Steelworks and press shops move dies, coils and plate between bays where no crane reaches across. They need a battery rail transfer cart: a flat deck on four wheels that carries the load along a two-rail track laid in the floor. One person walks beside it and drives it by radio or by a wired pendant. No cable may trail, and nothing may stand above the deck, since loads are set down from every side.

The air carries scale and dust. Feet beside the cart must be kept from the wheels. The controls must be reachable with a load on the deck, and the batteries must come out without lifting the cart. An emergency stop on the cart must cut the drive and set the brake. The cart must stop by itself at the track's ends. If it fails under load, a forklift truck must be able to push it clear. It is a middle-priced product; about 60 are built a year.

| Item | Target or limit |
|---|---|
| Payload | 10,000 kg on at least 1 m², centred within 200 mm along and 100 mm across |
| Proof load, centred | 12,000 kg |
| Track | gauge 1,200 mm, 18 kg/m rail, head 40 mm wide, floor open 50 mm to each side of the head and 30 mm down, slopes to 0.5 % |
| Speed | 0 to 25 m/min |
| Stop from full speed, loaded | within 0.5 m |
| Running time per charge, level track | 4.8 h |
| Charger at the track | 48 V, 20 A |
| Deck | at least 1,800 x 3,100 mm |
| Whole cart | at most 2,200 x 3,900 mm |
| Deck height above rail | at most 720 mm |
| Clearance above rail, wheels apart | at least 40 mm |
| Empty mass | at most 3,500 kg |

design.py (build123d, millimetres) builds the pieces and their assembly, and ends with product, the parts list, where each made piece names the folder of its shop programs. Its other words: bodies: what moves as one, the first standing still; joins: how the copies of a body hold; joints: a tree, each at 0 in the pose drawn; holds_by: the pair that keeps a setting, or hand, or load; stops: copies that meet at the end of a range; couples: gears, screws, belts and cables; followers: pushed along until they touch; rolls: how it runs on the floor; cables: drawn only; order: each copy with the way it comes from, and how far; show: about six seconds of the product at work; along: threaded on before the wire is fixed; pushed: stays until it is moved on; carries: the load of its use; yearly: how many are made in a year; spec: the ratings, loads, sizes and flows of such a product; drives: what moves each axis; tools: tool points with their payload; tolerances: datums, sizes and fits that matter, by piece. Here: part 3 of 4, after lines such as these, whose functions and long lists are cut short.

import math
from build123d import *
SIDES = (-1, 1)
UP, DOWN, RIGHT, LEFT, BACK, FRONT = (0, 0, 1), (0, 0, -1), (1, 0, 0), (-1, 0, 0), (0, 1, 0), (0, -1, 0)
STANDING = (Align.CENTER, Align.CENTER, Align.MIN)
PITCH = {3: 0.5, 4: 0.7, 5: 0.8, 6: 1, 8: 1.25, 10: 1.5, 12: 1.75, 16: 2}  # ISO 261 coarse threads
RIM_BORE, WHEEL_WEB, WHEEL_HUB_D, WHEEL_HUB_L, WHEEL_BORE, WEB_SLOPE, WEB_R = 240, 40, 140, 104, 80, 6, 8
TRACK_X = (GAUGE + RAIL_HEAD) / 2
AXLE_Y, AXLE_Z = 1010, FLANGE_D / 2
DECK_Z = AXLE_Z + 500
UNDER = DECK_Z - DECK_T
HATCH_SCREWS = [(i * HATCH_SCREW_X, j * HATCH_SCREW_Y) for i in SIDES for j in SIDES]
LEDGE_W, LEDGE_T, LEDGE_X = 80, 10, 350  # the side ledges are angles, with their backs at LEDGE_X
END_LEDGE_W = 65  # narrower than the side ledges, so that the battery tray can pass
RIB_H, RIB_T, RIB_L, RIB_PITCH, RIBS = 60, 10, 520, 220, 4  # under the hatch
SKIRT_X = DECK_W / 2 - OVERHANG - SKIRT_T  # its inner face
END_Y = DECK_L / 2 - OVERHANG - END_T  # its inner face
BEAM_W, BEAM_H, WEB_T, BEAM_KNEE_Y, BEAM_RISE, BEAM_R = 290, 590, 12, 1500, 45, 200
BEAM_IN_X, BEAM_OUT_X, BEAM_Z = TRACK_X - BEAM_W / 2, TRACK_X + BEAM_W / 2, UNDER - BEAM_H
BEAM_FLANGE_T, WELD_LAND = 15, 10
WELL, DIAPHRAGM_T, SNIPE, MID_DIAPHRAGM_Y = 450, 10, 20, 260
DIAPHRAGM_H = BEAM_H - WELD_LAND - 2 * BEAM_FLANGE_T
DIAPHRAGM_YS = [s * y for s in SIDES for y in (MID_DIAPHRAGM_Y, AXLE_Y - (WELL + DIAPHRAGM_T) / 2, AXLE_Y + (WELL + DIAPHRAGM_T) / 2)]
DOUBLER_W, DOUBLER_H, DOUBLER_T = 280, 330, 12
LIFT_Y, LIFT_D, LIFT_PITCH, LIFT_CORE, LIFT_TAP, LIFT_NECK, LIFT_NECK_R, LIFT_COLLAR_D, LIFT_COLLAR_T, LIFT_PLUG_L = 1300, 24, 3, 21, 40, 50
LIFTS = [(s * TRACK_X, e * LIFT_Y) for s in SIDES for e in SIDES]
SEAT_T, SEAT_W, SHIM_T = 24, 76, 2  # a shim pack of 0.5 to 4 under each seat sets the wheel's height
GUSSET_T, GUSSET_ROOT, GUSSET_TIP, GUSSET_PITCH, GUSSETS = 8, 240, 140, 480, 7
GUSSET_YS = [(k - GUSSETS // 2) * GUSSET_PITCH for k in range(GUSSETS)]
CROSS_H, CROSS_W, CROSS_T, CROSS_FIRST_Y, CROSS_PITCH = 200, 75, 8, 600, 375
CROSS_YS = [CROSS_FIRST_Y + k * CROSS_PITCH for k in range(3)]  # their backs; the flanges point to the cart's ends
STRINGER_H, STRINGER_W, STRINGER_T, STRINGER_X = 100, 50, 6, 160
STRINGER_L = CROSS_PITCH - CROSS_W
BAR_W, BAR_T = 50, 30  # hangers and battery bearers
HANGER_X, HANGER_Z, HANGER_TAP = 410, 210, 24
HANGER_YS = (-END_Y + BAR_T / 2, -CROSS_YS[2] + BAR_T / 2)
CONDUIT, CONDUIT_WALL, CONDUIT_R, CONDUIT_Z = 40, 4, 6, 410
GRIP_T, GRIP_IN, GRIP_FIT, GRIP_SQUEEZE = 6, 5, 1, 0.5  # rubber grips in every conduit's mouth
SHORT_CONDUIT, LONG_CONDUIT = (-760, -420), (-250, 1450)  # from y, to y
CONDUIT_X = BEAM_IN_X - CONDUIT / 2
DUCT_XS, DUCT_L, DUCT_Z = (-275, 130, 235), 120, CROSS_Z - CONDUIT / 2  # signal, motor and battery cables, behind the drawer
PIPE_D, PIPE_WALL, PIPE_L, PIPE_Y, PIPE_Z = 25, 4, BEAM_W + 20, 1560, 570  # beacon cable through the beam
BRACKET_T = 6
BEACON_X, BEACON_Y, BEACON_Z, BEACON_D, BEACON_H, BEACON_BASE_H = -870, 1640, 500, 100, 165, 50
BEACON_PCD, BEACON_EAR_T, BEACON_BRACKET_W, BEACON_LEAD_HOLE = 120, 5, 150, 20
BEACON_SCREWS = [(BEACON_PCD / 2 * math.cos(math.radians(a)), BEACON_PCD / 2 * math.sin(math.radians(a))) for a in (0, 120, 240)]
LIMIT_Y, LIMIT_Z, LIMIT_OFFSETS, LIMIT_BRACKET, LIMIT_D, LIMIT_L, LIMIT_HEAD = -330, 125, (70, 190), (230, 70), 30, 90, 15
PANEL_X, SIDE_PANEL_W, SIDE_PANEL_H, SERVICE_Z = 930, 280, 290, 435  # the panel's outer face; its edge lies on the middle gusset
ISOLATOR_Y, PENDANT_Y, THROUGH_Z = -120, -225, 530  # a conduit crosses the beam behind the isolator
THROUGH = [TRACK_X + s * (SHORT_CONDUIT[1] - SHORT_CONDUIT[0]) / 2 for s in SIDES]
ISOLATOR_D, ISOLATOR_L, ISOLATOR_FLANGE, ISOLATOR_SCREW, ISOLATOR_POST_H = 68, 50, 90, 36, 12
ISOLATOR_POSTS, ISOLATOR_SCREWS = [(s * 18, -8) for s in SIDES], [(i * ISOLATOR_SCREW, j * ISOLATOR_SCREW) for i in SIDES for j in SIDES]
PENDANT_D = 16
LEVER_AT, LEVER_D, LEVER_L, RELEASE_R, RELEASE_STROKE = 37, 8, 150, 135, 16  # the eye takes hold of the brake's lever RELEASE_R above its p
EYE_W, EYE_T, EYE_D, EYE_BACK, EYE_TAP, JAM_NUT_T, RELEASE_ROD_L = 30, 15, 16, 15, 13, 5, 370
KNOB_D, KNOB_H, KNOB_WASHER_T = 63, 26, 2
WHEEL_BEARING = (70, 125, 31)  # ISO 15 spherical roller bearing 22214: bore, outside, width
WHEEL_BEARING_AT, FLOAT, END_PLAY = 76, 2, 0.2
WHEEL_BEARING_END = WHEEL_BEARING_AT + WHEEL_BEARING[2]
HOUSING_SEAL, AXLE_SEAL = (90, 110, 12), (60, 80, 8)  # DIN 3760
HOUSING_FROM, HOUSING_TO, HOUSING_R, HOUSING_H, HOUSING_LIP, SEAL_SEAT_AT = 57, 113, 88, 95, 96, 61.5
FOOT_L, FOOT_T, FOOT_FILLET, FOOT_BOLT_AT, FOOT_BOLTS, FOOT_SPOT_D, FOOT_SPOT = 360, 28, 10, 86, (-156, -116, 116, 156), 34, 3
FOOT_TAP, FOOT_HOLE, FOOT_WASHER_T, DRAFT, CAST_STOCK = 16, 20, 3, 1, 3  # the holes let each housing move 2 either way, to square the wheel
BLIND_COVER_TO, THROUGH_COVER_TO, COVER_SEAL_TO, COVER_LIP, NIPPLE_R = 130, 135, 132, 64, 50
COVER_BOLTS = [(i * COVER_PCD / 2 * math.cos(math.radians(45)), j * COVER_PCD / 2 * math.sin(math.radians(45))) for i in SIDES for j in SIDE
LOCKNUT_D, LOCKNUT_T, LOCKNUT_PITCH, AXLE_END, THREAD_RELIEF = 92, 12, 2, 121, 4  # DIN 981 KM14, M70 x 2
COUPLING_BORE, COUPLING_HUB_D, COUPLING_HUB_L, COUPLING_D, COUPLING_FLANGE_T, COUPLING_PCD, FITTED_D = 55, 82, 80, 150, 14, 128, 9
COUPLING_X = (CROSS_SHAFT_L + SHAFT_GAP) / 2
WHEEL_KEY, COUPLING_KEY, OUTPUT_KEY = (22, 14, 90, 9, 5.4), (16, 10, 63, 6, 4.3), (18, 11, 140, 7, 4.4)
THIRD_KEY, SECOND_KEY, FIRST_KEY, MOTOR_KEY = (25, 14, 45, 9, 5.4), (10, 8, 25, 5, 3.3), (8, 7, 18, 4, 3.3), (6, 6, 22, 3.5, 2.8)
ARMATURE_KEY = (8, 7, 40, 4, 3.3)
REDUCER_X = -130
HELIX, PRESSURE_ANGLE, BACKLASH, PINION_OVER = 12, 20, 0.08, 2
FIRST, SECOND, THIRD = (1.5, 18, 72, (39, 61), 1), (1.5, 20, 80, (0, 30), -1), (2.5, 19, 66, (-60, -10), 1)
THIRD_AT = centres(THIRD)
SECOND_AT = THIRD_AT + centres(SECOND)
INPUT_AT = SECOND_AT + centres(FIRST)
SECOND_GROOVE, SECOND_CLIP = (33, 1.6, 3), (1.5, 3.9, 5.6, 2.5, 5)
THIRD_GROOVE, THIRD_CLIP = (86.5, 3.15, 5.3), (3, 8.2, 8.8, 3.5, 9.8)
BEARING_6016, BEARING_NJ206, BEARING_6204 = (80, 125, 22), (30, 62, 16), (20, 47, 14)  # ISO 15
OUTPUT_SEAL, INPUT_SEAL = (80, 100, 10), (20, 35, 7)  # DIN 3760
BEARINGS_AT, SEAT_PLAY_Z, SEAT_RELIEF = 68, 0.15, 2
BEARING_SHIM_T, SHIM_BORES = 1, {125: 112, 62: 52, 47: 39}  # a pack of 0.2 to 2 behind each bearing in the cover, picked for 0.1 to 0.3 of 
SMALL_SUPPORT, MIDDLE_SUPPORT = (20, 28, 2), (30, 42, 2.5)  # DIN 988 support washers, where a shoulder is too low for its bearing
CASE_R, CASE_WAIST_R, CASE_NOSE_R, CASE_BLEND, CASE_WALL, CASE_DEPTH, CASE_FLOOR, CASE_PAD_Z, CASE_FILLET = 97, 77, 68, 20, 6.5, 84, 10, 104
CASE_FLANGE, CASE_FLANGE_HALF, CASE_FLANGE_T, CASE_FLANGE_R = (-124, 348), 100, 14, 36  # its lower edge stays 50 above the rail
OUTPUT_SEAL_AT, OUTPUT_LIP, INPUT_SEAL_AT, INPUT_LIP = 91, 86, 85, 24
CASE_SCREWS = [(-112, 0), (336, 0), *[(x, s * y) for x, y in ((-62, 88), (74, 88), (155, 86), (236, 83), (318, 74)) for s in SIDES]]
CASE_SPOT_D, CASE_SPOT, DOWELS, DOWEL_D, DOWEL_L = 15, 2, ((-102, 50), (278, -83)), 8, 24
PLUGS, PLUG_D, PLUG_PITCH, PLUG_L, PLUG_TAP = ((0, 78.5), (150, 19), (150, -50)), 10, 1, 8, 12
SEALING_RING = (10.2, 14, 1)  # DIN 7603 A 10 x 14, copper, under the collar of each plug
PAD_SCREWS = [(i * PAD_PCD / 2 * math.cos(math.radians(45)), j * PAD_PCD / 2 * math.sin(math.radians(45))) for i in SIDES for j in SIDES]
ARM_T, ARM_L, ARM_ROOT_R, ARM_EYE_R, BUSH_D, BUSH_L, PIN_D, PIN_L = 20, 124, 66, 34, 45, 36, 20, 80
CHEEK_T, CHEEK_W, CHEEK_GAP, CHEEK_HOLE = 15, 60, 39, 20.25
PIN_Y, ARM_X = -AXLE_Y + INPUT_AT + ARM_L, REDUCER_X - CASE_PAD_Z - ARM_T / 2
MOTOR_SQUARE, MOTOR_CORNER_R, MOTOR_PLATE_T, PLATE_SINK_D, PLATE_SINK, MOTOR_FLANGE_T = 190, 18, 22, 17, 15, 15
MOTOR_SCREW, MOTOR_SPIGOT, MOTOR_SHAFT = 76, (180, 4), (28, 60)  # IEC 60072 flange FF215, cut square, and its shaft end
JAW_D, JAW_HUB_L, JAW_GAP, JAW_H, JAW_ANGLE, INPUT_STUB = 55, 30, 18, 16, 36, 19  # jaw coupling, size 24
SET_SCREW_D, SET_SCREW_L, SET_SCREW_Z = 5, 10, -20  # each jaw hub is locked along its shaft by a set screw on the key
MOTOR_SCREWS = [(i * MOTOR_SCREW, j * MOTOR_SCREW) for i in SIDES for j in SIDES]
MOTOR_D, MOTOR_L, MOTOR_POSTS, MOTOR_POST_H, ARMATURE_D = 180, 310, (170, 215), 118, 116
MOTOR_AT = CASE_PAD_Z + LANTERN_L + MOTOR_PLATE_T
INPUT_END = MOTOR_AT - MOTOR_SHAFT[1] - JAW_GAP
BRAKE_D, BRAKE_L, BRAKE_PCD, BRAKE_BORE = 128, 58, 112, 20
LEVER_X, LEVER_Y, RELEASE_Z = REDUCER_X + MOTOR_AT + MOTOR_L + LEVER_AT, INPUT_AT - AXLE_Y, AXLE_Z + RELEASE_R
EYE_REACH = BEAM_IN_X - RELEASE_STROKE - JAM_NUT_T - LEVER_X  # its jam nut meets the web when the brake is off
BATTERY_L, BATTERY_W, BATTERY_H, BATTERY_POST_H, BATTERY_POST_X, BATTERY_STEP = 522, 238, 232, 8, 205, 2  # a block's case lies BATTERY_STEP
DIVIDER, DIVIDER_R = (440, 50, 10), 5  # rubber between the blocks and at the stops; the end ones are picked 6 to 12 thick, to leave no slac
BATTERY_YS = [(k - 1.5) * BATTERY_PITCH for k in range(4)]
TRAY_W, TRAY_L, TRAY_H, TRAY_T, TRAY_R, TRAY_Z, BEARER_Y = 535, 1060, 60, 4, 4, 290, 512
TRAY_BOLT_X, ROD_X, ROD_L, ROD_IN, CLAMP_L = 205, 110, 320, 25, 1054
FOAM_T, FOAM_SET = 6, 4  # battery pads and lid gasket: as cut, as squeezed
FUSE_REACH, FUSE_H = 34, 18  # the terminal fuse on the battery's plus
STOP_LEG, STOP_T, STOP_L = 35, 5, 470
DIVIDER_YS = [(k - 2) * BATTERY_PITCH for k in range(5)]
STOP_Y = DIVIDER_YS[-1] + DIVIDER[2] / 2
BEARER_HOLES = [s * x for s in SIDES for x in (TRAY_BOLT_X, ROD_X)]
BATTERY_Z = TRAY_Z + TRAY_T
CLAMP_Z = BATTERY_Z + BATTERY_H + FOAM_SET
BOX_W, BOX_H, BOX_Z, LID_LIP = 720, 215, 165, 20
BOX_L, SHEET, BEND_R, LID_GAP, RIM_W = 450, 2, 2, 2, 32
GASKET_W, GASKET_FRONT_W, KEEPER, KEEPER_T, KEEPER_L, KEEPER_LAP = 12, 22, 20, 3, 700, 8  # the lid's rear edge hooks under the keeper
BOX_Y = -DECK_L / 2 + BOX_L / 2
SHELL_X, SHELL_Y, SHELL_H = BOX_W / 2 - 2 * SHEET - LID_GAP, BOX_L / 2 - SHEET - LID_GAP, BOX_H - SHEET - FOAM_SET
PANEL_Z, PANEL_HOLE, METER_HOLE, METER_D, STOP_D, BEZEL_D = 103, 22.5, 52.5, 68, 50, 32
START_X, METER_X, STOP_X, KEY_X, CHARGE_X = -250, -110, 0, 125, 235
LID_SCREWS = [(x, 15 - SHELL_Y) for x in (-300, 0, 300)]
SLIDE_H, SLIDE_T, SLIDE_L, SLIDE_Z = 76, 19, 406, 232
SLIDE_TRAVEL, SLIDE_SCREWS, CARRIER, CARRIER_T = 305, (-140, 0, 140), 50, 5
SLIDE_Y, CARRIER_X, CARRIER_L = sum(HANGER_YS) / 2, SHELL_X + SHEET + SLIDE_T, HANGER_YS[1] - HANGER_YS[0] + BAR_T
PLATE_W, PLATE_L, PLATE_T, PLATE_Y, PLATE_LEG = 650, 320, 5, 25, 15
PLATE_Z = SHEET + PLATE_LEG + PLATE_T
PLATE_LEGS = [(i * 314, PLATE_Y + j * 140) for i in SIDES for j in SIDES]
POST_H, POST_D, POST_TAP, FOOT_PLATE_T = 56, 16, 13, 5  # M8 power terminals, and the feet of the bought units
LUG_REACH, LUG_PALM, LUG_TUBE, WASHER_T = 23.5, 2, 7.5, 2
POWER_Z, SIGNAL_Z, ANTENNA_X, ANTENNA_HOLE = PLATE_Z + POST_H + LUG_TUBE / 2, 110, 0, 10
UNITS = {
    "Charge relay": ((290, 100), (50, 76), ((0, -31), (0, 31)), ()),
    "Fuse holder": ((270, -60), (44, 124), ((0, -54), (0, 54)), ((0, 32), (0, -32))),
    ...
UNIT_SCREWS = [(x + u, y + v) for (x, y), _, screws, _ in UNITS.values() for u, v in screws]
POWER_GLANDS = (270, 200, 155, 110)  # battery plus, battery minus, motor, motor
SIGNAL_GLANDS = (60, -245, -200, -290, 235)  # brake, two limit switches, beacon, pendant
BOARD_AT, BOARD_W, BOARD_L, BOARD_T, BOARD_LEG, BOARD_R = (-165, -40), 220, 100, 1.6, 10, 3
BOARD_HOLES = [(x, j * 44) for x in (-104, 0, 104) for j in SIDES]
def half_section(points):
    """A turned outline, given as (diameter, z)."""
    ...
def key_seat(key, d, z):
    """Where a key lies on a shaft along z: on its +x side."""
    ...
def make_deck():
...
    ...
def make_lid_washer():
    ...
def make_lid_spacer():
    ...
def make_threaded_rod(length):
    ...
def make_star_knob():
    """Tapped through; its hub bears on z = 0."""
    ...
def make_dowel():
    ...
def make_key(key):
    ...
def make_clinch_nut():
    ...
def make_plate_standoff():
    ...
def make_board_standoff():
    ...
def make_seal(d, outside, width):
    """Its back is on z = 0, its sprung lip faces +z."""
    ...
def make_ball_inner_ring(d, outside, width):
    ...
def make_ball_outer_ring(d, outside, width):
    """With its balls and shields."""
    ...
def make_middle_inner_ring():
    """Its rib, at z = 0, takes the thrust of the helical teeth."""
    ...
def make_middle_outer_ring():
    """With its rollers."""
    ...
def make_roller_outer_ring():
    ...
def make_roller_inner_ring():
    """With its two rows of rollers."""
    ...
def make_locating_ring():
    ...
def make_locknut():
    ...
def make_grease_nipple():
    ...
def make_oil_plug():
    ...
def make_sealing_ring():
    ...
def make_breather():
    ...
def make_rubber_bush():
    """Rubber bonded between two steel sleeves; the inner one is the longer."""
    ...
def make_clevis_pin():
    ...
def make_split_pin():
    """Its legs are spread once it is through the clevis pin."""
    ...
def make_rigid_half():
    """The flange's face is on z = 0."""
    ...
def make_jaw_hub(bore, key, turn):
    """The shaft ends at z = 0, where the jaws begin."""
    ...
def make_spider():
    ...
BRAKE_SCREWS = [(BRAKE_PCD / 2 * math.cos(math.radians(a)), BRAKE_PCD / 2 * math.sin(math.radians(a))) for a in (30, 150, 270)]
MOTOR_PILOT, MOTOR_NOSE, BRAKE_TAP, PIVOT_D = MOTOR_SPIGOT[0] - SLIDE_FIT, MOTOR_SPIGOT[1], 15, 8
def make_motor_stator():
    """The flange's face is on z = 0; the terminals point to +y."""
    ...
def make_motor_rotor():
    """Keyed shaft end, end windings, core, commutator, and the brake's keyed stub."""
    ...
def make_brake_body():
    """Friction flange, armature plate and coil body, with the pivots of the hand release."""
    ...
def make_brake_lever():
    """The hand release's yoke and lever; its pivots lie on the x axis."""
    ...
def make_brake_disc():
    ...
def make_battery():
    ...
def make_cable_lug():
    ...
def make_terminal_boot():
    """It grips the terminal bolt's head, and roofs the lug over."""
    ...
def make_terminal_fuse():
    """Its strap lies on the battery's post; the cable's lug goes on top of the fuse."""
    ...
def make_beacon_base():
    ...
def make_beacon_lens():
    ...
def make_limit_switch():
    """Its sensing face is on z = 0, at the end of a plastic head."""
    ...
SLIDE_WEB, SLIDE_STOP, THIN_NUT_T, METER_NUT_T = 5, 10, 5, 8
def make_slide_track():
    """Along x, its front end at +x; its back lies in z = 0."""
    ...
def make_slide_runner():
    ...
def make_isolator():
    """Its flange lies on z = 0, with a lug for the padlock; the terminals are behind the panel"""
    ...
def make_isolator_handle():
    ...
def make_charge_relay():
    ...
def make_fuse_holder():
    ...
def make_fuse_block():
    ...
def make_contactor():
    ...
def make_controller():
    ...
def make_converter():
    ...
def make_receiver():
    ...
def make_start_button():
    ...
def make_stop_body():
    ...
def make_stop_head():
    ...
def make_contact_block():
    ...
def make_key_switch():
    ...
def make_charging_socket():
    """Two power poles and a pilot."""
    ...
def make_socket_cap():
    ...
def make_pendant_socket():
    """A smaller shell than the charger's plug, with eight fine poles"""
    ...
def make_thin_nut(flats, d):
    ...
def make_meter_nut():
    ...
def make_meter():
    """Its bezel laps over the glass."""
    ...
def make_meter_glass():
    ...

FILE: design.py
def make_gland(d):
    """Body and dome nut, with a bore for its cable."""
    flats, bore = d + 4, {16: 7, 20: 11}[d]
    with BuildPart() as gland:
        add(hexagon(flats, 6))
        with Locations((0, 0, 9)):
            add(hexagon(flats, 9))
        revolve(half_section([*shank(d, 10), (d, 1), (flats - 1, 1), (flats - 1, 19), (bore + 5, 26), (0, 26)]), Axis.Z)
        Hole(bore / 2)
    return gland.part


def make_antenna():
    with BuildPart() as antenna:
        revolve(half_section([*shank(ANTENNA_HOLE, 12), (ANTENNA_HOLE, 0), (18, 0), (18, 6), (12, 10), (12, 24), (0, 24)]), Axis.Z)
        with Locations(Plane((0, 6, 18), z_dir=FRONT)):
            Cone(5, 3.5, 190, align=STANDING)  # its tip stands below the drawer
    return antenna.part


# ---------------------------------------------------------------- places


def place(at, up=UP, along=None):
    return Plane(at, x_dir=along, z_dir=up).location


def across(x, y, z, way=1):
    """z across the cart, toward way; y upward."""
    return place((x, y, z), (way, 0, 0), (0, way, 0))


def outboard(side, x, y, z):
    """x outward on that side; y upward."""
    return place((side * x, y, z), (0, -side, 0), (side, 0, 0))


def meshed(stage, gear_turn):
    """How far a pinion is turned, to stand in the teeth of its gear."""
    module, pinion, teeth, _, hand = stage
    return (180 + 180 / pinion - gear_turn * teeth / pinion - twist(module, pinion, hand, PINION_OVER)) % (360 / pinion)


def key_on(frame, keyway):
    return frame * key_seat(*keyway).location


def set_screw_on(hub, bore, key):
    """Its point stands on the key."""
    return hub * Plane((bore / 2 - key[3] + key[1] + SET_SCREW_L, 0, SET_SCREW_Z), z_dir=RIGHT).location


WHEELS = [(side, end * AXLE_Y) for end in SIDES for side in SIDES]  # the driven pair first
WHEEL_AT = [across(side * TRACK_X, y, AXLE_Z, side) for side, y in WHEELS]
BOXES = [(side * TRACK_X, y, way) for side, y in WHEELS for way in (side, -side)]  # outer, then inner bearing of each wheel
BOX_AT = [across(x, y, AXLE_Z, way) for x, y, way in BOXES]
OUTER_BOXES, DRIVEN_INNER, IDLE_INNER = BOX_AT[::2], BOX_AT[1:4:2], BOX_AT[5::2]
LOCATED = [1, 3, 4]  # the wheels whose outer bearing is held along the axle; the right driven wheel is held by the left one, through the shaft
CROSS_SHAFT_AT, REDUCER = across(0, -AXLE_Y, AXLE_Z), across(REDUCER_X, -AXLE_Y, AXLE_Z)
OUTER_COUPLINGS = [across(s * COUPLING_X, -AXLE_Y, AXLE_Z, s) for s in SIDES]
INNER_COUPLINGS = [place((s * COUPLING_X, -AXLE_Y, AXLE_Z), (-s, 0, 0), BACK) for s in SIDES]
FOOT_SPOTS = [frame * place((x, HOUSING_H - FOOT_T + FOOT_SPOT, FOOT_BOLT_AT), FRONT, RIGHT) for frame in BOX_AT for x in FOOT_BOLTS]
COUPLING_BOLTS = [frame * spot for frame in OUTER_COUPLINGS for spot in PolarLocations(COUPLING_PCD / 2, 6).local_locations]
TURN_OVER = Rot(180, 0, 0)
THIRD_TURN = meshed(THIRD, 180)
SECOND_TURN = meshed(SECOND, THIRD_TURN)
INPUT_TURN = meshed(FIRST, SECOND_TURN)
OUTPUT_FRAME, THIRD_FRAME, SECOND_FRAME, INPUT_FRAME = (REDUCER * Pos(x, 0) * Rot(0, 0, turn) for x, turn in ((0, 180), (THIRD_AT, THIRD_TURN), (SECOND_AT, SECOND_TURN), (INPUT_AT, INPUT_TURN)))
INPUT_HUB, MOTOR_HUB = INPUT_FRAME * Pos(0, 0, INPUT_END), INPUT_FRAME * Pos(0, 0, INPUT_END + JAW_GAP) * TURN_OVER
PLUG_SEATS = [REDUCER * TURN_OVER * Pos(x, y, CASE_PAD_Z) for x, y in PLUGS]
REDUCER_BEARINGS = {x: [REDUCER * half * Pos(x, 0, BEARINGS_AT) for half in (TURN_OVER, Pos())] for x in CASE_SEATS}  # in the case, in the cover
MOTOR = REDUCER * Pos(INPUT_AT, 0, MOTOR_AT)
RELEASE_EYE = Pos(LEVER_X, LEVER_Y, RELEASE_Z)
KNOB = across(BEAM_OUT_X + KNOB_WASHER_T, LEVER_Y, RELEASE_Z)
ARM = REDUCER * TURN_OVER * Pos(INPUT_AT, 0, CASE_PAD_Z)
PIN_HEAD_X = ARM_X - CHEEK_GAP / 2 - CHEEK_T
BEACON = place((BEACON_X, BEACON_Y, BEACON_Z), DOWN, RIGHT)
LIMITS = [(x - BEAM_IN_X, LIMIT_Y) for x in LIMIT_OFFSETS]
LIMIT_FACE_Z = BEAM_Z + 5
DRAWER = Pos(0, BOX_Y, BOX_Z)
SLIDES = [place((s * CARRIER_X, SLIDE_Y, SLIDE_Z), (-s, 0, 0), FRONT) for s in SIDES]
START, METER, STOP, KEY, CHARGE = (DRAWER * place((x, -SHELL_Y, PANEL_Z), FRONT, RIGHT) for x in (START_X, METER_X, STOP_X, KEY_X, CHARGE_X))
ISOLATOR, PENDANT = (across(PANEL_X, y, SERVICE_Z) for y in (ISOLATOR_Y, PENDANT_Y))
LARGE_GLANDS, SMALL_GLANDS, (ANTENNA,) = ([DRAWER * place((x, SHELL_Y, z), BACK, LEFT) for x in xs] for xs, z in ((POWER_GLANDS, POWER_Z), (SIGNAL_GLANDS, SIGNAL_Z), ((ANTENNA_X,), SIGNAL_Z)))
BEHIND_PANEL = Pos(0, 0, -SHEET - THIN_NUT_T)
UNIT_AT = {name: DRAWER * Pos(*unit[0], PLATE_Z) for name, unit in UNITS.items()}
BOARD = DRAWER * Pos(*BOARD_AT, PLATE_Z + BOARD_LEG)
DUCT = (-CROSS_YS[1] - DUCT_L, -CROSS_YS[1])
SIGNAL_TUBES = [(-CONDUIT_X, SHORT_CONDUIT, CONDUIT_Z), (-CONDUIT_X, LONG_CONDUIT, CONDUIT_Z), (DUCT_XS[0], DUCT, DUCT_Z)]
POWER_TUBES = [(CONDUIT_X, SHORT_CONDUIT, CONDUIT_Z), *[(x, DUCT, DUCT_Z) for x in DUCT_XS[1:]]]
RODS = [(i * ROD_X, j * BEARER_Y) for i in SIDES for j in SIDES]


def mouths(tubes):
    return [place((x, y, z), way, along) * Pos(0, 0, -GRIP_IN) for x, ends, z in tubes for y, way, along in zip(ends, (FRONT, BACK), (RIGHT, LEFT))]


def terminal(name, k, heading):
    return UNIT_AT[name] * place((*UNITS[name][3][k], POST_H), UP, heading)


# Each power terminal, with the way in which its lug points. The batteries lie head to tail, so that each link is short.
BATTERY_POSTS = [place((s * BATTERY_POST_X, BATTERY_YS[k], BATTERY_Z + BATTERY_H + BATTERY_POST_H), UP, heading)
                 for k, s, heading in ((0, 1, RIGHT), (0, -1, BACK), (1, -1, FRONT), (1, 1, BACK), (2, 1, FRONT), (2, -1, BACK), (3, -1, FRONT), (3, 1, RIGHT))]
BATTERY_LUGS = [BATTERY_POSTS[0] * Pos(FUSE_REACH, 0, FUSE_H), *BATTERY_POSTS[1:]]
MOTOR_LUGS = [MOTOR * place((0, MOTOR_POST_H, z), BACK, LEFT) for z in MOTOR_POSTS]
DRAWER_LUGS = [terminal("Fuse holder", 0, BACK), terminal("Fuse holder", 1, LEFT), terminal("Contactor", 0, RIGHT), terminal("Contactor", 1, LEFT),
               terminal("Controller", 0, FRONT), *[terminal("Controller", k, BACK) for k in (1, 2, 3)]]
ISOLATOR_LUGS = [ISOLATOR * place((x, y, -ISOLATOR_L - ISOLATOR_POST_H), DOWN, BACK) for x, y in ISOLATOR_POSTS]
LUGS = [*BATTERY_LUGS, *MOTOR_LUGS, *DRAWER_LUGS, *ISOLATOR_LUGS]
TERMINALS = [*LUGS, BATTERY_POSTS[0] * Rot(0, 0, 180)]


def behind(bearing, x):
    """Where the shims lie, between a bearing in the cover and the floor of its seat."""
    return REDUCER * Pos(x, 0, BEARINGS_AT + bearing[2])


def copies(piece, places):
    return [where * piece for where in places]


if __name__ == "__main__":
    assembly = Compound(children=[
        place((0, 0, UNDER), UP, BACK) * make_deck(),  # Deck-1
        Pos(0, 0, UNDER) * make_hatch(),  # Hatch-1
        *copies(make_hatch_rib(), [Pos(0, (k - (RIBS - 1) / 2) * RIB_PITCH, UNDER - RIB_H / 2) for k in range(RIBS)]),  # Hatch rib
        *copies(make_hatch_screw(), [Pos(x, y, DECK_Z) for x, y in HATCH_SCREWS]),  # Hatch screw
        *copies(make_side_ledge(), [place((s * LEDGE_X, 0, UNDER), (0, -s, 0), (-s, 0, 0)) for s in SIDES]),  # Side ledge
        *copies(make_end_ledge(), [place((0, s * (CROSS_FIRST_Y - END_LEDGE_W / 2), UNDER - LEDGE_T / 2), UP, BACK) for s in SIDES]),  # End ledge
        *copies(make_ledge_bracket(), [Pos(s * (LEDGE_X + BEAM_IN_X) / 2, e * MID_DIAPHRAGM_Y, UNDER - LEDGE_W / 2) for s in SIDES for e in SIDES]),  # Ledge bracket
        *copies(make_skirt(), [across(s * SKIRT_X, 0, UNDER, s) for s in SIDES]),  # Skirt
        *copies(make_end_plate(), [place((0, s * END_Y, UNDER), (0, s, 0), (-s, 0, 0)) for s in SIDES]),  # End plate
        across(-BEAM_OUT_X, 0, UNDER) * make_outer_web(),  # Outer web-1
        across(BEAM_OUT_X - WEB_T, 0, UNDER) * make_right_outer_web(),  # Right outer web-1
        across(-BEAM_IN_X - WEB_T, 0, UNDER) * make_inner_web(),  # Inner web-1
        across(BEAM_IN_X, 0, UNDER) * make_right_inner_web(),  # Right inner web-1
        *copies(make_top_flange(), [place((s * TRACK_X, 0, UNDER - BEAM_FLANGE_T), UP, BACK) for s in SIDES]),  # Top flange
        *copies(make_bottom_flange(), [place((s * TRACK_X, 0, BEAM_Z + WELD_LAND), UP, BACK) for s in SIDES]),  # Bottom flange
        *copies(make_end_flange(), [place((s * TRACK_X, e * (AXLE_Y + WELL / 2), BEAM_Z + WELD_LAND), UP, (0, e, 0)) for s in SIDES for e in SIDES]),  # End flange
        *copies(make_diaphragm(), [outboard(s, TRACK_X, y + s * DIAPHRAGM_T / 2, UNDER - BEAM_FLANGE_T - DIAPHRAGM_H / 2) for s in SIDES for y in DIAPHRAGM_YS]),  # Diaphragm
        *copies(make_doubler(), [across(s * BEAM_OUT_X, y, AXLE_Z, s) for s, y in WHEELS]),  # Doubler
        *copies(make_collar(), [across(s * (BEAM_OUT_X + DOUBLER_T), y, AXLE_Z, s) for s, y in WHEELS]),  # Collar
        *copies(make_lifting_boss(), [Pos(x, y, DECK_Z) for x, y in LIFTS]),  # Lifting boss
        *copies(make_lifting_plug(), [Pos(x, y, DECK_Z - 1) for x, y in LIFTS]),  # Lifting plug
        *copies(make_bearing_seat(), [place((x + way * (HOUSING_FROM + SEAT_W / 2), y, AXLE_Z + HOUSING_H + SHIM_T + SEAT_T), DOWN, (0, -way, 0)) for x, y, way in BOXES]),  # Bearing seat
        *copies(make_gusset(), [outboard(s, BEAM_OUT_X, y + s * GUSSET_T / 2, UNDER) for s in SIDES for y in GUSSET_YS]),  # Gusset
        *copies(make_cross_member(), [place((0, e * y, UNDER - CROSS_H / 2), RIGHT, (0, 0, -e)) for e in SIDES for y in CROSS_YS]),  # Cross member
        *copies(make_stringer(), [place((s * STRINGER_X, e * (y + CROSS_W + STRINGER_L / 2), UNDER - STRINGER_H / 2), BACK, (0, 0, s)) for e in SIDES for y in CROSS_YS for s in SIDES]),  # Stringer
        *copies(make_hanger(), [place((s * HANGER_X, y, HANGER_Z), DOWN, RIGHT) for y in HANGER_YS for s in SIDES]),  # Hanger
        *copies(make_bearer(), [Pos(0, s * BEARER_Y, TRAY_Z - BAR_T / 2) for s in SIDES]),  # Bearer
        *copies(make_cheek(), [across(ARM_X + s * (CHEEK_GAP + CHEEK_T) / 2 - CHEEK_T / 2, PIN_Y, AXLE_Z) for s in SIDES]),  # Cheek
        *copies(make_short_conduit(), [*[place((s * CONDUIT_X, SHORT_CONDUIT[0], CONDUIT_Z), BACK, RIGHT) for s in SIDES], across(THROUGH[0], ISOLATOR_Y, THROUGH_Z)]),  # Short conduit
        place((-CONDUIT_X, LONG_CONDUIT[0], CONDUIT_Z), BACK, RIGHT) * make_long_conduit(),  # Long conduit-1
        *copies(make_cable_duct(), [place((x, DUCT[0], DUCT_Z), BACK, RIGHT) for x in DUCT_XS]),  # Cable duct
        across(-TRACK_X, PIPE_Y, PIPE_Z) * make_cable_pipe(),  # Cable pipe-1
        *copies(make_signal_grip(), mouths(SIGNAL_TUBES)),  # Signal cable grip
        *copies(make_power_grip(), [*mouths(POWER_TUBES), *[across(x - s * GRIP_IN, ISOLATOR_Y, THROUGH_Z, s) for x, s in zip(THROUGH, SIDES)]]),  # Power cable grip
        *copies(make_pipe_grip(), [across(s * (PIPE_L / 2 - GRIP_IN) - TRACK_X, PIPE_Y, PIPE_Z, s) for s in SIDES]),  # Pipe grip
        Pos(BEACON_X, BEACON_Y, BEACON_Z) * make_beacon_bracket(),  # Beacon bracket-1

        Pos(-BEAM_IN_X, LIMIT_Y, LIMIT_Z) * make_switch_bracket(),  # Switch bracket-1
        across(PANEL_X - BRACKET_T, 0, UNDER) * make_side_panel(),  # Side panel-1

        *copies(make_wheel(), WHEEL_AT),  # Wheel
        *copies(make_driven_axle(), WHEEL_AT[:2]),  # Driven axle
        *copies(make_idle_axle(), WHEEL_AT[2:]),  # Idle axle
        *copies(make_key(WHEEL_KEY), [key_on(frame, DRIVEN_AXLE[3][0]) for frame in WHEEL_AT[:2]]),  # Wheel key
        *copies(make_spacer(), [frame * Pos(0, 0, WHEEL_HUB_L / 2) for frame in WHEEL_AT]),  # Spacer
        *copies(make_bearing_housing(), BOX_AT),  # Bearing housing
        *copies(make_foot_shim(), [frame * place((0, HOUSING_H, FOOT_BOLT_AT), BACK, RIGHT) for frame in BOX_AT]),  # Foot shim
        *copies(make_foot_washer(), FOOT_SPOTS),  # Foot washer
        *copies(make_hex_bolt(FOOT_TAP, 55), [frame * Pos(0, 0, FOOT_WASHER_T) for frame in FOOT_SPOTS]),  # Foot bolt
        *copies(make_seal(*HOUSING_SEAL), [frame * Pos(0, 0, SEAL_SEAT_AT + HOUSING_SEAL[2]) * TURN_OVER for frame in BOX_AT]),  # Housing seal
        *copies(make_roller_outer_ring(), [frame * Pos(0, 0, WHEEL_BEARING_AT) for frame in BOX_AT]),  # Wheel bearing outer ring
        *copies(make_roller_inner_ring(), [frame * Pos(0, 0, WHEEL_BEARING_AT) for frame in BOX_AT]),  # Wheel bearing inner ring
        *copies(make_locating_ring(), [OUTER_BOXES[k - 1] * Pos(0, 0, z) for k in LOCATED for z in (HOUSING_SHOULDER, WHEEL_BEARING_END)]),  # Locating ring
        *copies(make_locknut(), [frame * Pos(0, 0, WHEEL_BEARING_END) for frame in BOX_AT]),  # Locknut
        *copies(make_blind_cover(), OUTER_BOXES + IDLE_INNER),  # Blind cover
        *copies(make_through_cover(), DRIVEN_INNER),  # Through cover
        *copies(make_seal(*AXLE_SEAL), [frame * Pos(0, 0, COVER_SEAL_TO) * TURN_OVER for frame in DRIVEN_INNER]),  # Axle seal
        *copies(make_hex_bolt(8, 25), [frame * Pos(x, y, COVER_FACE) for frame in BOX_AT for x, y in COVER_BOLTS]),  # Cover bolt
        *copies(make_grease_nipple(), [*[frame * Pos(0, 0, BLIND_COVER_TO) for frame in OUTER_BOXES + IDLE_INNER], *[frame * Pos(0, -NIPPLE_R, THROUGH_COVER_TO) for frame in DRIVEN_INNER]]),  # Grease nipple

        CROSS_SHAFT_AT * make_cross_shaft(),  # Cross shaft-1
        *copies(make_rigid_half(), OUTER_COUPLINGS + INNER_COUPLINGS),  # Rigid coupling half
        *copies(make_key(COUPLING_KEY), [*[key_on(frame, DRIVEN_AXLE[3][1]) for frame in WHEEL_AT[:2]], *[key_on(CROSS_SHAFT_AT, keyway) for keyway in CROSS_SHAFT[3][:2]]]),  # Coupling key
        *copies(make_fitted_bolt(), [frame * Pos(0, 0, COUPLING_FLANGE_T) for frame in COUPLING_BOLTS]),  # Coupling bolt
        *copies(make_lock_nut(8), [frame * Pos(0, 0, -COUPLING_FLANGE_T) * TURN_OVER for frame in COUPLING_BOLTS]),  # Coupling nut
        key_on(CROSS_SHAFT_AT, CROSS_SHAFT[3][2]) * make_key(OUTPUT_KEY),  # Output key-1
        REDUCER * TURN_OVER * make_gear_case(),  # Gear case-1
        REDUCER * make_gear_cover(),  # Gear cover-1
        *copies(make_dowel(), [REDUCER * Pos(x, y, -DOWEL_L / 2) for x, y in DOWELS]),  # Dowel
        *copies(make_cap_screw(8, 25), [REDUCER * Pos(x, y, CASE_FLANGE_T - CASE_SPOT) for x, y in CASE_SCREWS]),  # Case screw
        *copies(make_sealing_ring(), PLUG_SEATS),  # Sealing ring
        *copies(make_oil_plug(), [seat * Pos(0, 0, SEALING_RING[2]) for seat in PLUG_SEATS[:2]]),  # Oil plug
        PLUG_SEATS[2] * Pos(0, 0, SEALING_RING[2]) * make_breather(),  # Breather-1
        REDUCER * make_hollow_shaft(),  # Hollow shaft-1
        OUTPUT_FRAME * make_third_gear(),  # Third gear-1
        key_on(OUTPUT_FRAME, HOLLOW_SHAFT[3][0]) * make_key(THIRD_KEY),  # Third gear key-1
        OUTPUT_FRAME * Pos(0, 0, THIRD[3][1]) * make_circlip(THIRD_GROOVE, *THIRD_CLIP),  # Third gear circlip-1
        THIRD_FRAME * make_third_shaft(),  # Third pinion shaft-1
        THIRD_FRAME * make_second_gear(),  # Second gear-1
        key_on(THIRD_FRAME, THIRD_SHAFT[3][0]) * make_key(SECOND_KEY),  # Second gear key-1
        THIRD_FRAME * Pos(0, 0, SECOND[3][1]) * make_circlip(SECOND_GROOVE, *SECOND_CLIP),  # Second gear circlip-1
        SECOND_FRAME * make_second_shaft(),  # Second pinion shaft-1
        SECOND_FRAME * make_first_gear(),  # First gear-1
        key_on(SECOND_FRAME, SECOND_SHAFT[3][0]) * make_key(FIRST_KEY),  # First gear key-1
        INPUT_FRAME * make_input_shaft(),  # Input pinion shaft-1
        key_on(INPUT_FRAME, INPUT_SHAFT[3][0]) * make_key(MOTOR_KEY),  # Motor key-1
        *copies(make_ball_outer_ring(*BEARING_6016), REDUCER_BEARINGS[0]),  # Output bearing outer ring
        *copies(make_ball_inner_ring(*BEARING_6016), REDUCER_BEARINGS[0]),  # Output bearing inner ring
        *copies(make_middle_outer_ring(), REDUCER_BEARINGS[THIRD_AT]),  # Middle bearing outer ring
        *copies(make_middle_inner_ring(), REDUCER_BEARINGS[THIRD_AT]),  # Middle bearing inner ring
        *copies(make_ball_outer_ring(*BEARING_6204), REDUCER_BEARINGS[SECOND_AT] + REDUCER_BEARINGS[INPUT_AT]),  # Small bearing outer ring
        *copies(make_ball_inner_ring(*BEARING_6204), REDUCER_BEARINGS[SECOND_AT] + REDUCER_BEARINGS[INPUT_AT]),  # Small bearing inner ring
        *copies(make_support_washer(*SMALL_SUPPORT), [frame * Pos(0, 0, SMALL_STEP) for frame in (SECOND_FRAME, INPUT_FRAME * TURN_OVER, INPUT_FRAME)]),  # Small support washer
        THIRD_FRAME * Pos(0, 0, MIDDLE_STEP) * make_support_washer(*MIDDLE_SUPPORT),  # Middle support washer-1
        behind(BEARING_6016, 0) * make_bearing_shim(BEARING_6016),  # Output bearing shim-1
        behind(BEARING_NJ206, THIRD_AT) * make_bearing_shim(BEARING_NJ206),  # Middle bearing shim-1
        *copies(make_bearing_shim(BEARING_6204), [behind(BEARING_6204, x) for x in (SECOND_AT, INPUT_AT)]),  # Small bearing shim
        *copies(make_seal(*OUTPUT_SEAL), [REDUCER * half * Pos(0, 0, OUTPUT_SEAL_AT + OUTPUT_SEAL[2]) * TURN_OVER for half in (TURN_OVER, Pos())]),  # Output seal
        REDUCER * Pos(INPUT_AT, 0, INPUT_SEAL_AT + INPUT_SEAL[2]) * TURN_OVER * make_seal(*INPUT_SEAL),  # Input seal-1
        ARM * make_torque_arm(),  # Torque arm-1
        *copies(make_cap_screw(10, 35), [ARM * Pos(x, y, ARM_T) for x, y in PAD_SCREWS]),  # Arm screw
        ARM * Pos(ARM_L, 0, ARM_T / 2) * make_rubber_bush(),  # Rubber bush-1
        across(PIN_HEAD_X, PIN_Y, AXLE_Z, -1) * make_clevis_pin(),  # Clevis pin-1
        Pos(PIN_HEAD_X + PIN_L - 8, PIN_Y, AXLE_Z + PIN_D / 2) * make_split_pin(),  # Split pin-1
        INPUT_HUB * make_jaw_hub(INPUT_STUB, MOTOR_KEY, 0),  # Input jaw hub-1
        INPUT_FRAME * Pos(0, 0, INPUT_END + JAW_GAP / 2) * make_spider(),  # Coupling spider-1
        MOTOR_HUB * make_jaw_hub(MOTOR_SHAFT[0], ARMATURE_KEY, 60),  # Motor jaw hub-1
        *copies(make_set_screw(), [set_screw_on(INPUT_HUB, INPUT_STUB, MOTOR_KEY), set_screw_on(MOTOR_HUB, MOTOR_SHAFT[0], ARMATURE_KEY)]),  # Hub set screw
        REDUCER * Pos(INPUT_AT, 0, CASE_PAD_Z) * make_motor_lantern(),  # Motor lantern-1
        MOTOR * Pos(0, 0, -MOTOR_PLATE_T) * make_motor_plate(),  # Motor plate-1
        *copies(make_cap_screw(10, 110), [MOTOR * Pos(x, y, -PLATE_SINK) for x, y in PAD_SCREWS]),  # Motor plate screw with thread lock
        MOTOR * make_motor_stator(),  # Motor stator-1
        INPUT_FRAME * Pos(0, 0, MOTOR_AT) * make_motor_rotor(),  # Motor rotor-1
        *copies(make_cap_screw(12, 35), [MOTOR * Pos(x, y, MOTOR_FLANGE_T) for x, y in MOTOR_SCREWS]),  # Motor screw
        MOTOR * Pos(0, 0, MOTOR_L) * make_brake_body(),  # Brake body-1
        INPUT_FRAME * Pos(0, 0, MOTOR_AT + MOTOR_L) * make_brake_disc(),  # Brake disc-1
        *copies(make_cap_screw(6, 70), [MOTOR * Pos(x, y, MOTOR_L + BRAKE_L) for x, y in BRAKE_SCREWS]),  # Brake screw
        MOTOR * Pos(0, 0, MOTOR_L + LEVER_AT) * make_brake_lever(),  # Brake lever-1
        RELEASE_EYE * make_release_eye(),  # Release eye-1
        RELEASE_EYE * across(EYE_REACH, 0, 0) * make_jam_nut(),  # Eye jam nut-1
        RELEASE_EYE * across(EYE_REACH - EYE_TAP + RELEASE_ROD_L, 0, 0) * make_threaded_rod(RELEASE_ROD_L),  # Release rod-1
        KNOB * Pos(0, 0, -KNOB_WASHER_T) * make_knob_washer(),  # Knob washer-1
        KNOB * make_star_knob(),  # Release knob-1
        KNOB * Pos(0, 0, KNOB_H) * make_lock_nut(10),  # Knob stop nut-1

        Pos(0, 0, TRAY_Z) * make_battery_tray(),  # Battery tray-1
        *copies(make_battery_stop(), [across(0, s * STOP_Y, BATTERY_Z, s) for s in SIDES]),  # Battery stop
        *copies(make_hex_bolt(10, 30), [Pos(i * TRAY_BOLT_X, j * BEARER_Y, BATTERY_Z + STOP_T) for i in SIDES for j in SIDES]),  # Tray bolt
        *copies(make_battery(), [Pos(0, y, BATTERY_Z) for y in BATTERY_YS]),  # Battery
        *copies(make_battery_divider(), [place((0, y + DIVIDER[2] / 2, BATTERY_Z + DIVIDER[1] / 2), FRONT, RIGHT) for y in DIVIDER_YS]),  # Battery divider
        *copies(make_threaded_rod(ROD_L), [Pos(x, y, TRAY_Z - ROD_IN + ROD_L) for x, y in RODS]),  # Tie rod
        *copies(make_clamp_bar(), [place((s * ROD_X, CLAMP_L / 2, CLAMP_Z + CONDUIT / 2), FRONT, RIGHT) for s in SIDES]),  # Clamp bar
        *copies(make_battery_pad(), [Pos(s * ROD_X, 0, CLAMP_Z - FOAM_T) for s in SIDES]),  # Battery pad
        *copies(make_nut(10), [Pos(x, y, z) for z in (CLAMP_Z - HEXAGON[10][2], CLAMP_Z + CONDUIT) for x, y in RODS]),  # Clamp nut
        BATTERY_POSTS[0] * make_terminal_fuse(),  # Terminal fuse-1
        *copies(make_cable_lug(), LUGS),  # Cable lug
        *copies(make_spring_washer(), [frame * Pos(0, 0, LUG_PALM) for frame in TERMINALS]),  # Terminal washer
        *copies(make_hex_bolt(8, 12), [frame * Pos(0, 0, LUG_PALM + WASHER_T) for frame in TERMINALS]),  # Terminal bolt
        *copies(make_terminal_boot(), TERMINALS),  # Terminal boot
        ISOLATOR * make_isolator(),  # Isolator-1
        ISOLATOR * make_isolator_handle(),  # Isolator handle-1
        *copies(make_cap_screw(5, 12), [ISOLATOR * Pos(x, y, FOOT_PLATE_T) for x, y in ISOLATOR_SCREWS]),  # Isolator screw
        PENDANT * make_pendant_socket(),  # Pendant socket-1
        PENDANT * Pos(0, 0, -BRACKET_T - THIN_NUT_T) * make_thin_nut(22, PENDANT_D),  # Pendant socket nut-1
        BEACON * make_beacon_base(),  # Beacon base-1
        BEACON * make_beacon_lens(),  # Beacon lens-1
        *copies(make_cap_screw(5, 12), [BEACON * Pos(x, y, BEACON_EAR_T) for x, y in BEACON_SCREWS]),  # Beacon screw
        *copies(make_limit_switch(), [Pos(x, y, LIMIT_FACE_Z) for x, y in LIMITS]),  # Limit switch
        *copies(make_thin_nut(36, LIMIT_D), [Pos(x, y, z) for z in (LIMIT_Z + BRACKET_T, LIMIT_Z - THIN_NUT_T) for x, y in LIMITS]),  # Switch nut

        DRAWER * make_drawer_shell(),  # Drawer shell-1
        *copies(make_drawer_side(), [DRAWER * across(s * (SHELL_X + SHEET / 2) - SHEET / 2, 0, 0) for s in SIDES]),  # Drawer side
        DRAWER * Pos(0, 0, BOX_H) * TURN_OVER * make_drawer_lid(),  # Drawer lid-1
        DRAWER * Pos(0, 0, BOX_H - SHEET - FOAM_T) * make_lid_gasket(),  # Lid gasket-1
        DRAWER * place((0, SHELL_Y + KEEPER_T, BOX_H + KEEPER_T), RIGHT, FRONT) * make_lid_keeper(),  # Lid keeper-1
        *copies(make_lid_spacer(), [DRAWER * Pos(x, y, SHELL_H) for x, y in LID_SCREWS]),  # Lid spacer
        *copies(make_lid_washer(), [DRAWER * Pos(x, y, BOX_H) for x, y in LID_SCREWS]),  # Lid washer
        *copies(make_clinch_nut(), [DRAWER * Pos(x, y, SHELL_H - SHEET) * TURN_OVER for x, y in LID_SCREWS]),  # Clinch nut
        *copies(make_button_screw(5, 12), [DRAWER * Pos(x, y, BOX_H + LID_WASHER_T) for x, y in LID_SCREWS]),  # Lid screw
        *copies(make_slide_track(), SLIDES),  # Slide track
        *copies(make_slide_runner(), SLIDES),  # Slide runner
        *copies(make_button_screw(5, 10), [frame * Pos(x, 0, SLIDE_T + SHEET) for frame in SLIDES for x in SLIDE_SCREWS]),  # Runner screw
        *copies(make_button_screw(5, 10), [frame * Pos(x, 0, -CARRIER_T) * TURN_OVER for frame in SLIDES for x in SLIDE_SCREWS]),  # Track screw
        *copies(make_slide_carrier(), [outboard(s, CARRIER_X, SLIDE_Y, HANGER_Z - CARRIER_T) for s in SIDES]),  # Slide carrier
        *copies(make_hex_bolt(10, 25), [place((s * HANGER_X, y, HANGER_Z - CARRIER_T), DOWN, RIGHT) for y in HANGER_YS for s in SIDES]),  # Carrier bolt
        DRAWER * Pos(0, 0, PLATE_Z - PLATE_T) * make_mounting_plate(),  # Mounting plate-1
        *copies(make_plate_standoff(), [DRAWER * Pos(x, y, SHEET) for x, y in PLATE_LEGS]),  # Plate standoff
        *copies(make_button_screw(6, 8), [DRAWER * Pos(x, y, 0) * TURN_OVER for x, y in PLATE_LEGS]),  # Standoff screw
        *copies(make_button_screw(6, 12), [DRAWER * Pos(x, y, PLATE_Z) for x, y in PLATE_LEGS]),  # Plate screw
        UNIT_AT["Charge relay"] * make_charge_relay(),  # Charge relay-1
        UNIT_AT["Fuse holder"] * make_fuse_holder(),  # Fuse holder-1
        UNIT_AT["Fuse block"] * make_fuse_block(),  # Fuse block-1
        UNIT_AT["Contactor"] * make_contactor(),  # Contactor-1
        UNIT_AT["Controller"] * make_controller(),  # Controller-1
        UNIT_AT["Converter"] * make_converter(),  # Converter-1
        UNIT_AT["Receiver"] * make_receiver(),  # Receiver-1
        *copies(make_cap_screw(5, 10), [DRAWER * Pos(x, y, PLATE_Z + FOOT_PLATE_T) for x, y in UNIT_SCREWS]),  # Unit screw
        BOARD * make_relay_board(),  # Relay board-1
        *copies(make_board_standoff(), [BOARD * Pos(x, y, -BOARD_LEG) for x, y in BOARD_HOLES]),  # Board standoff
        *copies(make_cap_screw(3, 6), [BOARD * Pos(x, y, BOARD_T) for x, y in BOARD_HOLES]),  # Board screw
        START * make_start_button(),  # Start button-1
        METER * make_meter(),  # Battery meter-1
        METER * make_meter_glass(),  # Meter glass-1
        METER * Pos(0, 0, -SHEET - METER_NUT_T) * make_meter_nut(),  # Meter nut-1
        STOP * make_stop_body(),  # Emergency stop body-1
        STOP * make_stop_head(),  # Emergency stop head-1
        STOP * make_contact_block(),  # Emergency stop contacts-1
        KEY * make_key_switch(),  # Key switch-1
        CHARGE * make_charging_socket(),  # Charging socket-1
        CHARGE * make_socket_cap(),  # Socket cap-1
        *copies(make_thin_nut(27, 22), [frame * BEHIND_PANEL for frame in (START, STOP, KEY, CHARGE)]),  # Panel nut
        *copies(make_gland(20), LARGE_GLANDS),  # Power gland
        *copies(make_thin_nut(26, 20), [frame * BEHIND_PANEL for frame in LARGE_GLANDS]),  # Power gland nut
        *copies(make_gland(16), SMALL_GLANDS),  # Signal gland
        *copies(make_thin_nut(22, 16), [frame * BEHIND_PANEL for frame in SMALL_GLANDS]),  # Signal gland nut
        ANTENNA * make_antenna(),  # Antenna-1
        ANTENNA * BEHIND_PANEL * make_thin_nut(16, ANTENNA_HOLE),  # Antenna nut-1
    ])


# ---------------------------------------------------------------- pieces

YELLOW, GREY, BOX_GREY, GEAR_BLUE = "#f9c400 paint", "#474747 paint", "#484b54 paint", "#2f5578 paint"
STEEL, SHAFT_STEEL, GEAR_STEEL = "mild steel S235", "alloy steel 42CrMo4", "case-hardening steel 16MnCr5"


def made(names, material, finish, **more):
    return {name: {"folder": name.lower().replace(" ", "_"), "material": material, "finish": finish, **more} for name in names}


def bought(name, material, finish, grams, *threads):
    return {"bought": name, "material": material, "finish": finish, "grams": grams, **({"threads": list(threads)} if threads else {})}


def thread(male, d, start, end, pitch=None, at=(0, 0)):
    return {"male": male, "d": d, "pitch": pitch or PITCH[d], "from": [*at, start], "to": [*at, end]}


def key_piece(key):
    return bought(f"parallel key DIN6885 A {key[0]} x {key[1]} x {key[2]}, steel C45", "steel C45", "bright steel", round(key[0] * key[1] * key[2] * 0.0074))


def seal_piece(seal, grams):
    return bought(f"rotary shaft seal {seal[0]} x {seal[1]} x {seal[2]}, type A, nbr", "rubber NBR", "black rubber", grams)


def ring_pieces(piece, name, outer, inner):
    return {f"{piece} {which} ring": bought(name, "bearing steel 100Cr6", "ground steel", grams) for which, grams in (("outer", outer), ("inner", inner))}


def jaw_hub_piece(bore, key, grams):
    return bought(JAW_NAME, "steel C45", "blackened steel", grams,
                  {"male": False, "d": SET_SCREW_D, "pitch": PITCH[SET_SCREW_D], "from": [JAW_D / 2, 0, SET_SCREW_Z], "to": [bore / 2 + key[4], 0, SET_SCREW_Z]})


def unit_piece(piece, name, material, finish, grams):
    return {piece: bought(name, material, finish, grams, *[thread(False, 8, POST_H, POST_H - POST_TAP, at=at) for at in UNITS[piece][3]])}


MOTOR_NAME = "permanent-magnet DC traction motor 48 V 1.6 kW 1500 rpm 10.2 N m, with suppression capacitors"
BRAKE_NAME = "spring-applied brake 16 N m, 24 V 30 W, with hand release and its monitoring switch"
JAW_NAME = "jaw coupling size 24, keyed bores 19 and 28 H7, tapped M5 over the keyways, 35 N m"
ISOLATOR_NAME, CHARGE_NAME = "battery isolator switch 48 V 200 A, panel mounting, takes a padlock", "keyed charging socket M22, two poles 30 A and a pilot, with screw cap"
SLIDE_NAME = "heavy-duty drawer slide 76 x 406, opens 305, 120 kg, with lock-in and lock-out catch"
BEACON_NAME = "sealed LED warning beacon with sounder 24 V 5 W, red"
STOP_NAME, METER_NAME = "emergency stop button 22 mm, 50 mm head, twist release, 2 NC", "battery meter 48 V, 52 mm"
BARREL = thread(True, 22, 0, -13, 1.5)
PIECES = {
    **made(["Deck", "Hatch", "Hatch rib", "Skirt", "End plate", "Side ledge", "End ledge", "Ledge bracket", "Hanger"], STEEL, YELLOW),

    **made(["Outer web", "Inner web", "Top flange", "Bottom flange", "End flange", "Diaphragm", "Doubler", "Bearing seat", "Gusset", "Cross member", "Stringer", "Collar", "Cheek",
            "Short conduit", "Long conduit", "Cable duct", "Cable pipe", "Beacon bracket", "Switch bracket", "Battery tray", "Clamp bar", "Torque arm", "Right outer web", "Right inner web", "Side panel",
            "Battery stop"], STEEL, GREY),
    **made(["Bearer"], STEEL, GREY, threads=[thread(False, 10, BAR_T / 2, -BAR_T / 2, at=(x, 0)) for x in BEARER_HOLES]),
    **made(["Lifting boss"], STEEL, YELLOW, threads=[thread(False, LIFT_D, 0, -LIFT_TAP, LIFT_PITCH)]),
    "Lifting plug": bought("flush screw plug M24 x 20, steel, hexagon socket 12", STEEL, "zinc steel", 55, thread(True, LIFT_D, 0, -LIFT_PLUG_L, LIFT_PITCH)),
    **made(["Wheel"], SHAFT_STEEL, "dark grey paint"),
    **made(["Driven axle", "Idle axle", "Cross shaft", "Hollow shaft"], SHAFT_STEEL, "bright steel"),
    **made(["Spacer"], "steel C45", "bright steel"),
    **made(["Bearing housing"], "cast steel", "black paint"),
    **made(["Blind cover", "Through cover"], "steel C45", "black paint"),
    **made(["Gear case", "Gear cover"], "cast iron", GEAR_BLUE),
    **made(["Motor plate", "Motor lantern"], STEEL, GEAR_BLUE),
    **made(["First gear", "Second gear", "Third gear", "Input pinion shaft", "Second pinion shaft", "Third pinion shaft"], GEAR_STEEL, "bright steel"),
    **made(["Drawer shell", "Drawer side", "Drawer lid"], "steel DC01", BOX_GREY),
    **made(["Lid keeper", "Slide carrier"], STEEL, BOX_GREY),
    **made(["Foot shim"], "steel DC01", "bright steel"),
    **made(["Lid gasket", "Battery pad"], "foam", "black rubber"),
    **made(["Signal cable grip", "Power cable grip", "Pipe grip", "Battery divider"], "rubber EPDM", "black rubber"),
    **made(["Mounting plate", "Release eye"], STEEL, "zinc steel"),
    **made(["Relay board"], "FR4", "green"),
    **{name: {"bought": size} for name, size in {
        "Hatch screw": "ISO10642 M10x20", "Foot bolt": "ISO4017 M16x55", "Foot washer": "ISO7089 M16", "Cover bolt": "ISO4017 M8x25", "Coupling nut": "ISO7040 M8",
        "Dowel": "ISO2338 8x24", "Case screw": "ISO4762 M8x25", "Arm screw": "ISO4762 M10x35", "Motor plate screw with thread lock": "ISO4762 M10x110", "Motor screw": "ISO4762 M12x35",
        "Release rod": f"ROD M10x{RELEASE_ROD_L}", "Knob washer": "ISO7089 M10", "Knob stop nut": "ISO7040 M10", "Eye jam nut": "ISO4035 M10", "Isolator screw": "ISO4762 M5x12",
        "Brake screw": "ISO4762 M6x70", "Tray bolt": "ISO4017 M10x30", "Tie rod": "ROD M10x320", "Clamp nut": "ISO4032 M10", "Terminal bolt": "ISO4017 M8x12",
        "Beacon screw": "ISO4762 M5x12", "Clinch nut": "CLINCH M5", "Lid screw": "ISO7380 M5x12", "Lid washer": "NYLON M5", "Runner screw": "ISO7380 M5x10", "Track screw": "ISO7380 M5x10",
        "Carrier bolt": "ISO4017 M10x25", "Standoff screw": "ISO7380 M6x8", "Plate screw": "ISO7380 M6x12", "Unit screw": "ISO4762 M5x10", "Board screw": "ISO4762 M3x6",
        "Hub set screw": f"ISO4026 M{SET_SCREW_D}x{SET_SCREW_L}", "Small bearing outer ring": "BEARING 6204", "Small bearing inner ring": "BEARING 6204"}.items()},
    **{name: key_piece(key) for name, key in {"Wheel key": WHEEL_KEY, "Coupling key": COUPLING_KEY, "Output key": OUTPUT_KEY, "Third gear key": THIRD_KEY,
                                              "Second gear key": SECOND_KEY, "First gear key": FIRST_KEY, "Motor key": MOTOR_KEY}.items()},
    "Housing seal": seal_piece(HOUSING_SEAL, 80), "Axle seal": seal_piece(AXLE_SEAL, 40), "Output seal": seal_piece(OUTPUT_SEAL, 62), "Input seal": seal_piece(INPUT_SEAL, 9),
    **ring_pieces("Wheel bearing", "spherical roller bearing 22214, 70 x 125 x 31", 600, 950),
    **ring_pieces("Output bearing", "deep groove ball bearing 6016, 80 x 125 x 22", 560, 300),
    **ring_pieces("Middle bearing", "cylindrical roller bearing NJ206, 30 x 62 x 16", 150, 55),
    "Locating ring": bought("locating ring 125 x 2", STEEL, "bright steel", 32),
    "Locknut": bought("shaft nut DIN 981 KM14, M70 x 2, set with thread lock", "steel C45", "blackened steel", 240, thread(False, WHEEL_BEARING[0], 0, LOCKNUT_T, LOCKNUT_PITCH)),
    "Grease nipple": bought("straight cone-head grease nipple, M6 x 1", "zinc steel", "zinc steel", 3.1, thread(True, 6, -5.5, 0)),
    "Rigid coupling half": bought("half of a rigid flange coupling, bore 55, 1800 N m, its bolt holes reamed with its mate", "steel C45", "blackened steel", 3100),
    "Coupling bolt": bought("fitted bolt DIN 609 M8 x 40, shank 9 k6, grade 8.8", "bolt steel 23MnB4", "blackened steel", 24, thread(True, 8, -FITTED_L - 1, -FITTED_BOLT_L)),
    "Input jaw hub": jaw_hub_piece(INPUT_STUB, MOTOR_KEY, 580), "Motor jaw hub": jaw_hub_piece(MOTOR_SHAFT[0], ARMATURE_KEY, 500), "Coupling spider": bought(JAW_NAME, "TPE", "orange plastic", 13),
    "Second gear circlip": bought("shaft circlip DIN 471 35 x 1.5, groove 33 x 1.6", "spring steel", "blackened steel", 4),
    "Third gear circlip": bought("shaft circlip DIN 471 90 x 3, groove 86.5 x 3.15", "spring steel", "blackened steel", 44.5),
    "Small support washer": bought("support washer DIN 988 SS 20 x 28 x 2, hardened and ground", "spring steel", "ground steel", 4.7),
    "Middle support washer": bought("support washer DIN 988 SS 30 x 42 x 2.5, hardened and ground", "spring steel", "ground steel", 13.3),
    **{f"{name} bearing shim": bought(f"pack of bearing shim rings {SHIM_BORES[d]} x {d}, 1 thick", "steel DC01", "bright steel", grams) for name, d, grams in (("Output", 125, 19), ("Middle", 62, 7), ("Small", 47, 4))},
    "Oil plug": bought("screw plug DIN908 M10x1, steel, hexagon socket 5", STEEL, "zinc steel", 7.5, thread(True, PLUG_D, 0, -PLUG_L, PLUG_PITCH)),
    "Sealing ring": bought("flat sealing ring DIN 7603 10 x 14 x 1, copper, for M10", "copper, annealed", "copper", 0.64),
    "Breather": bought("gearbox breather plug M10x1", "brass", "brass", 23, thread(True, PLUG_D, 0, -PLUG_L, PLUG_PITCH)),
    "Rubber bush": bought("bonded rubber bush 20 x 45 x 36", "rubber NR", "black rubber", 130),
    "Clevis pin": bought("clevis pin ISO2341 B 20 x 80, 5 mm cross hole, zinc-plated", STEEL, "zinc steel", 218),
    "Split pin": {**bought("split pin for a 5 mm hole, 32 long", STEEL, "zinc steel", 5), "set": True},
    "Motor stator": bought(MOTOR_NAME, STEEL, "black paint", 24000, *[thread(False, 6, MOTOR_L, MOTOR_L - BRAKE_TAP, at=at) for at in BRAKE_SCREWS],
                           *[{"male": False, "d": 8, "pitch": PITCH[8], "from": [0, MOTOR_POST_H, z], "to": [0, MOTOR_POST_H - POST_TAP, z]} for z in MOTOR_POSTS]),
    "Motor rotor": bought(MOTOR_NAME, STEEL, "copper", 13000),
    "Brake body": bought(BRAKE_NAME, STEEL, "zinc steel", 3350), "Brake disc": bought(BRAKE_NAME, STEEL, "blackened steel", 255), "Brake lever": bought(BRAKE_NAME, STEEL, "zinc steel", 155),
    "Release knob": bought("star knob DIN 6336 D, 63, tapped through M10", "cast iron", "red paint", 280, thread(False, 10, 0, KNOB_H)),
    "Battery": bought("sealed lead-acid battery 12 V, 180 Ah at the five-hour rate", "ABS", "#2b2e33 plastic", 65000,
                      *[thread(False, 8, BATTERY_H + BATTERY_POST_H, BATTERY_H + BATTERY_POST_H - POST_TAP, at=(s * BATTERY_POST_X, 0)) for s in SIDES]),
    "Cable lug": bought("bare ring terminal 16 mm2, M8", "copper, tinned", "tin", 4.5),
    "Terminal washer": bought("spring lock washer M8, DIN 127 B, 8.1 x 14.8 x 2", "zinc steel", "zinc steel", 1.6),
    "Terminal boot": bought("insulating boot for an M8 terminal", "rubber EPDM", "black rubber", 4),
    "Terminal fuse": bought("bolt-on terminal fuse 58 V 125 A, with its M8 strap", "copper, tinned", "tin", 45,
                            thread(False, 8, FUSE_H, FUSE_H - POST_TAP, at=(FUSE_REACH, 0))),
    "Lid spacer": bought("round spacer M5 x 4, bore 5.3, outside 10, steel", STEEL, "zinc steel", 1.8),
    "Beacon base": bought(BEACON_NAME, "ABS", "#e9d9d6 plastic", 330), "Beacon lens": bought(BEACON_NAME, "PC", "#d9534a plastic", 110),
    "Limit switch": bought("inductive proximity limit switch M30, non-flush, rated distance 22 mm, 24 V, NC", "brass", "nickel", 190, thread(True, LIMIT_D, LIMIT_HEAD, LIMIT_L - 12, 1.5)),
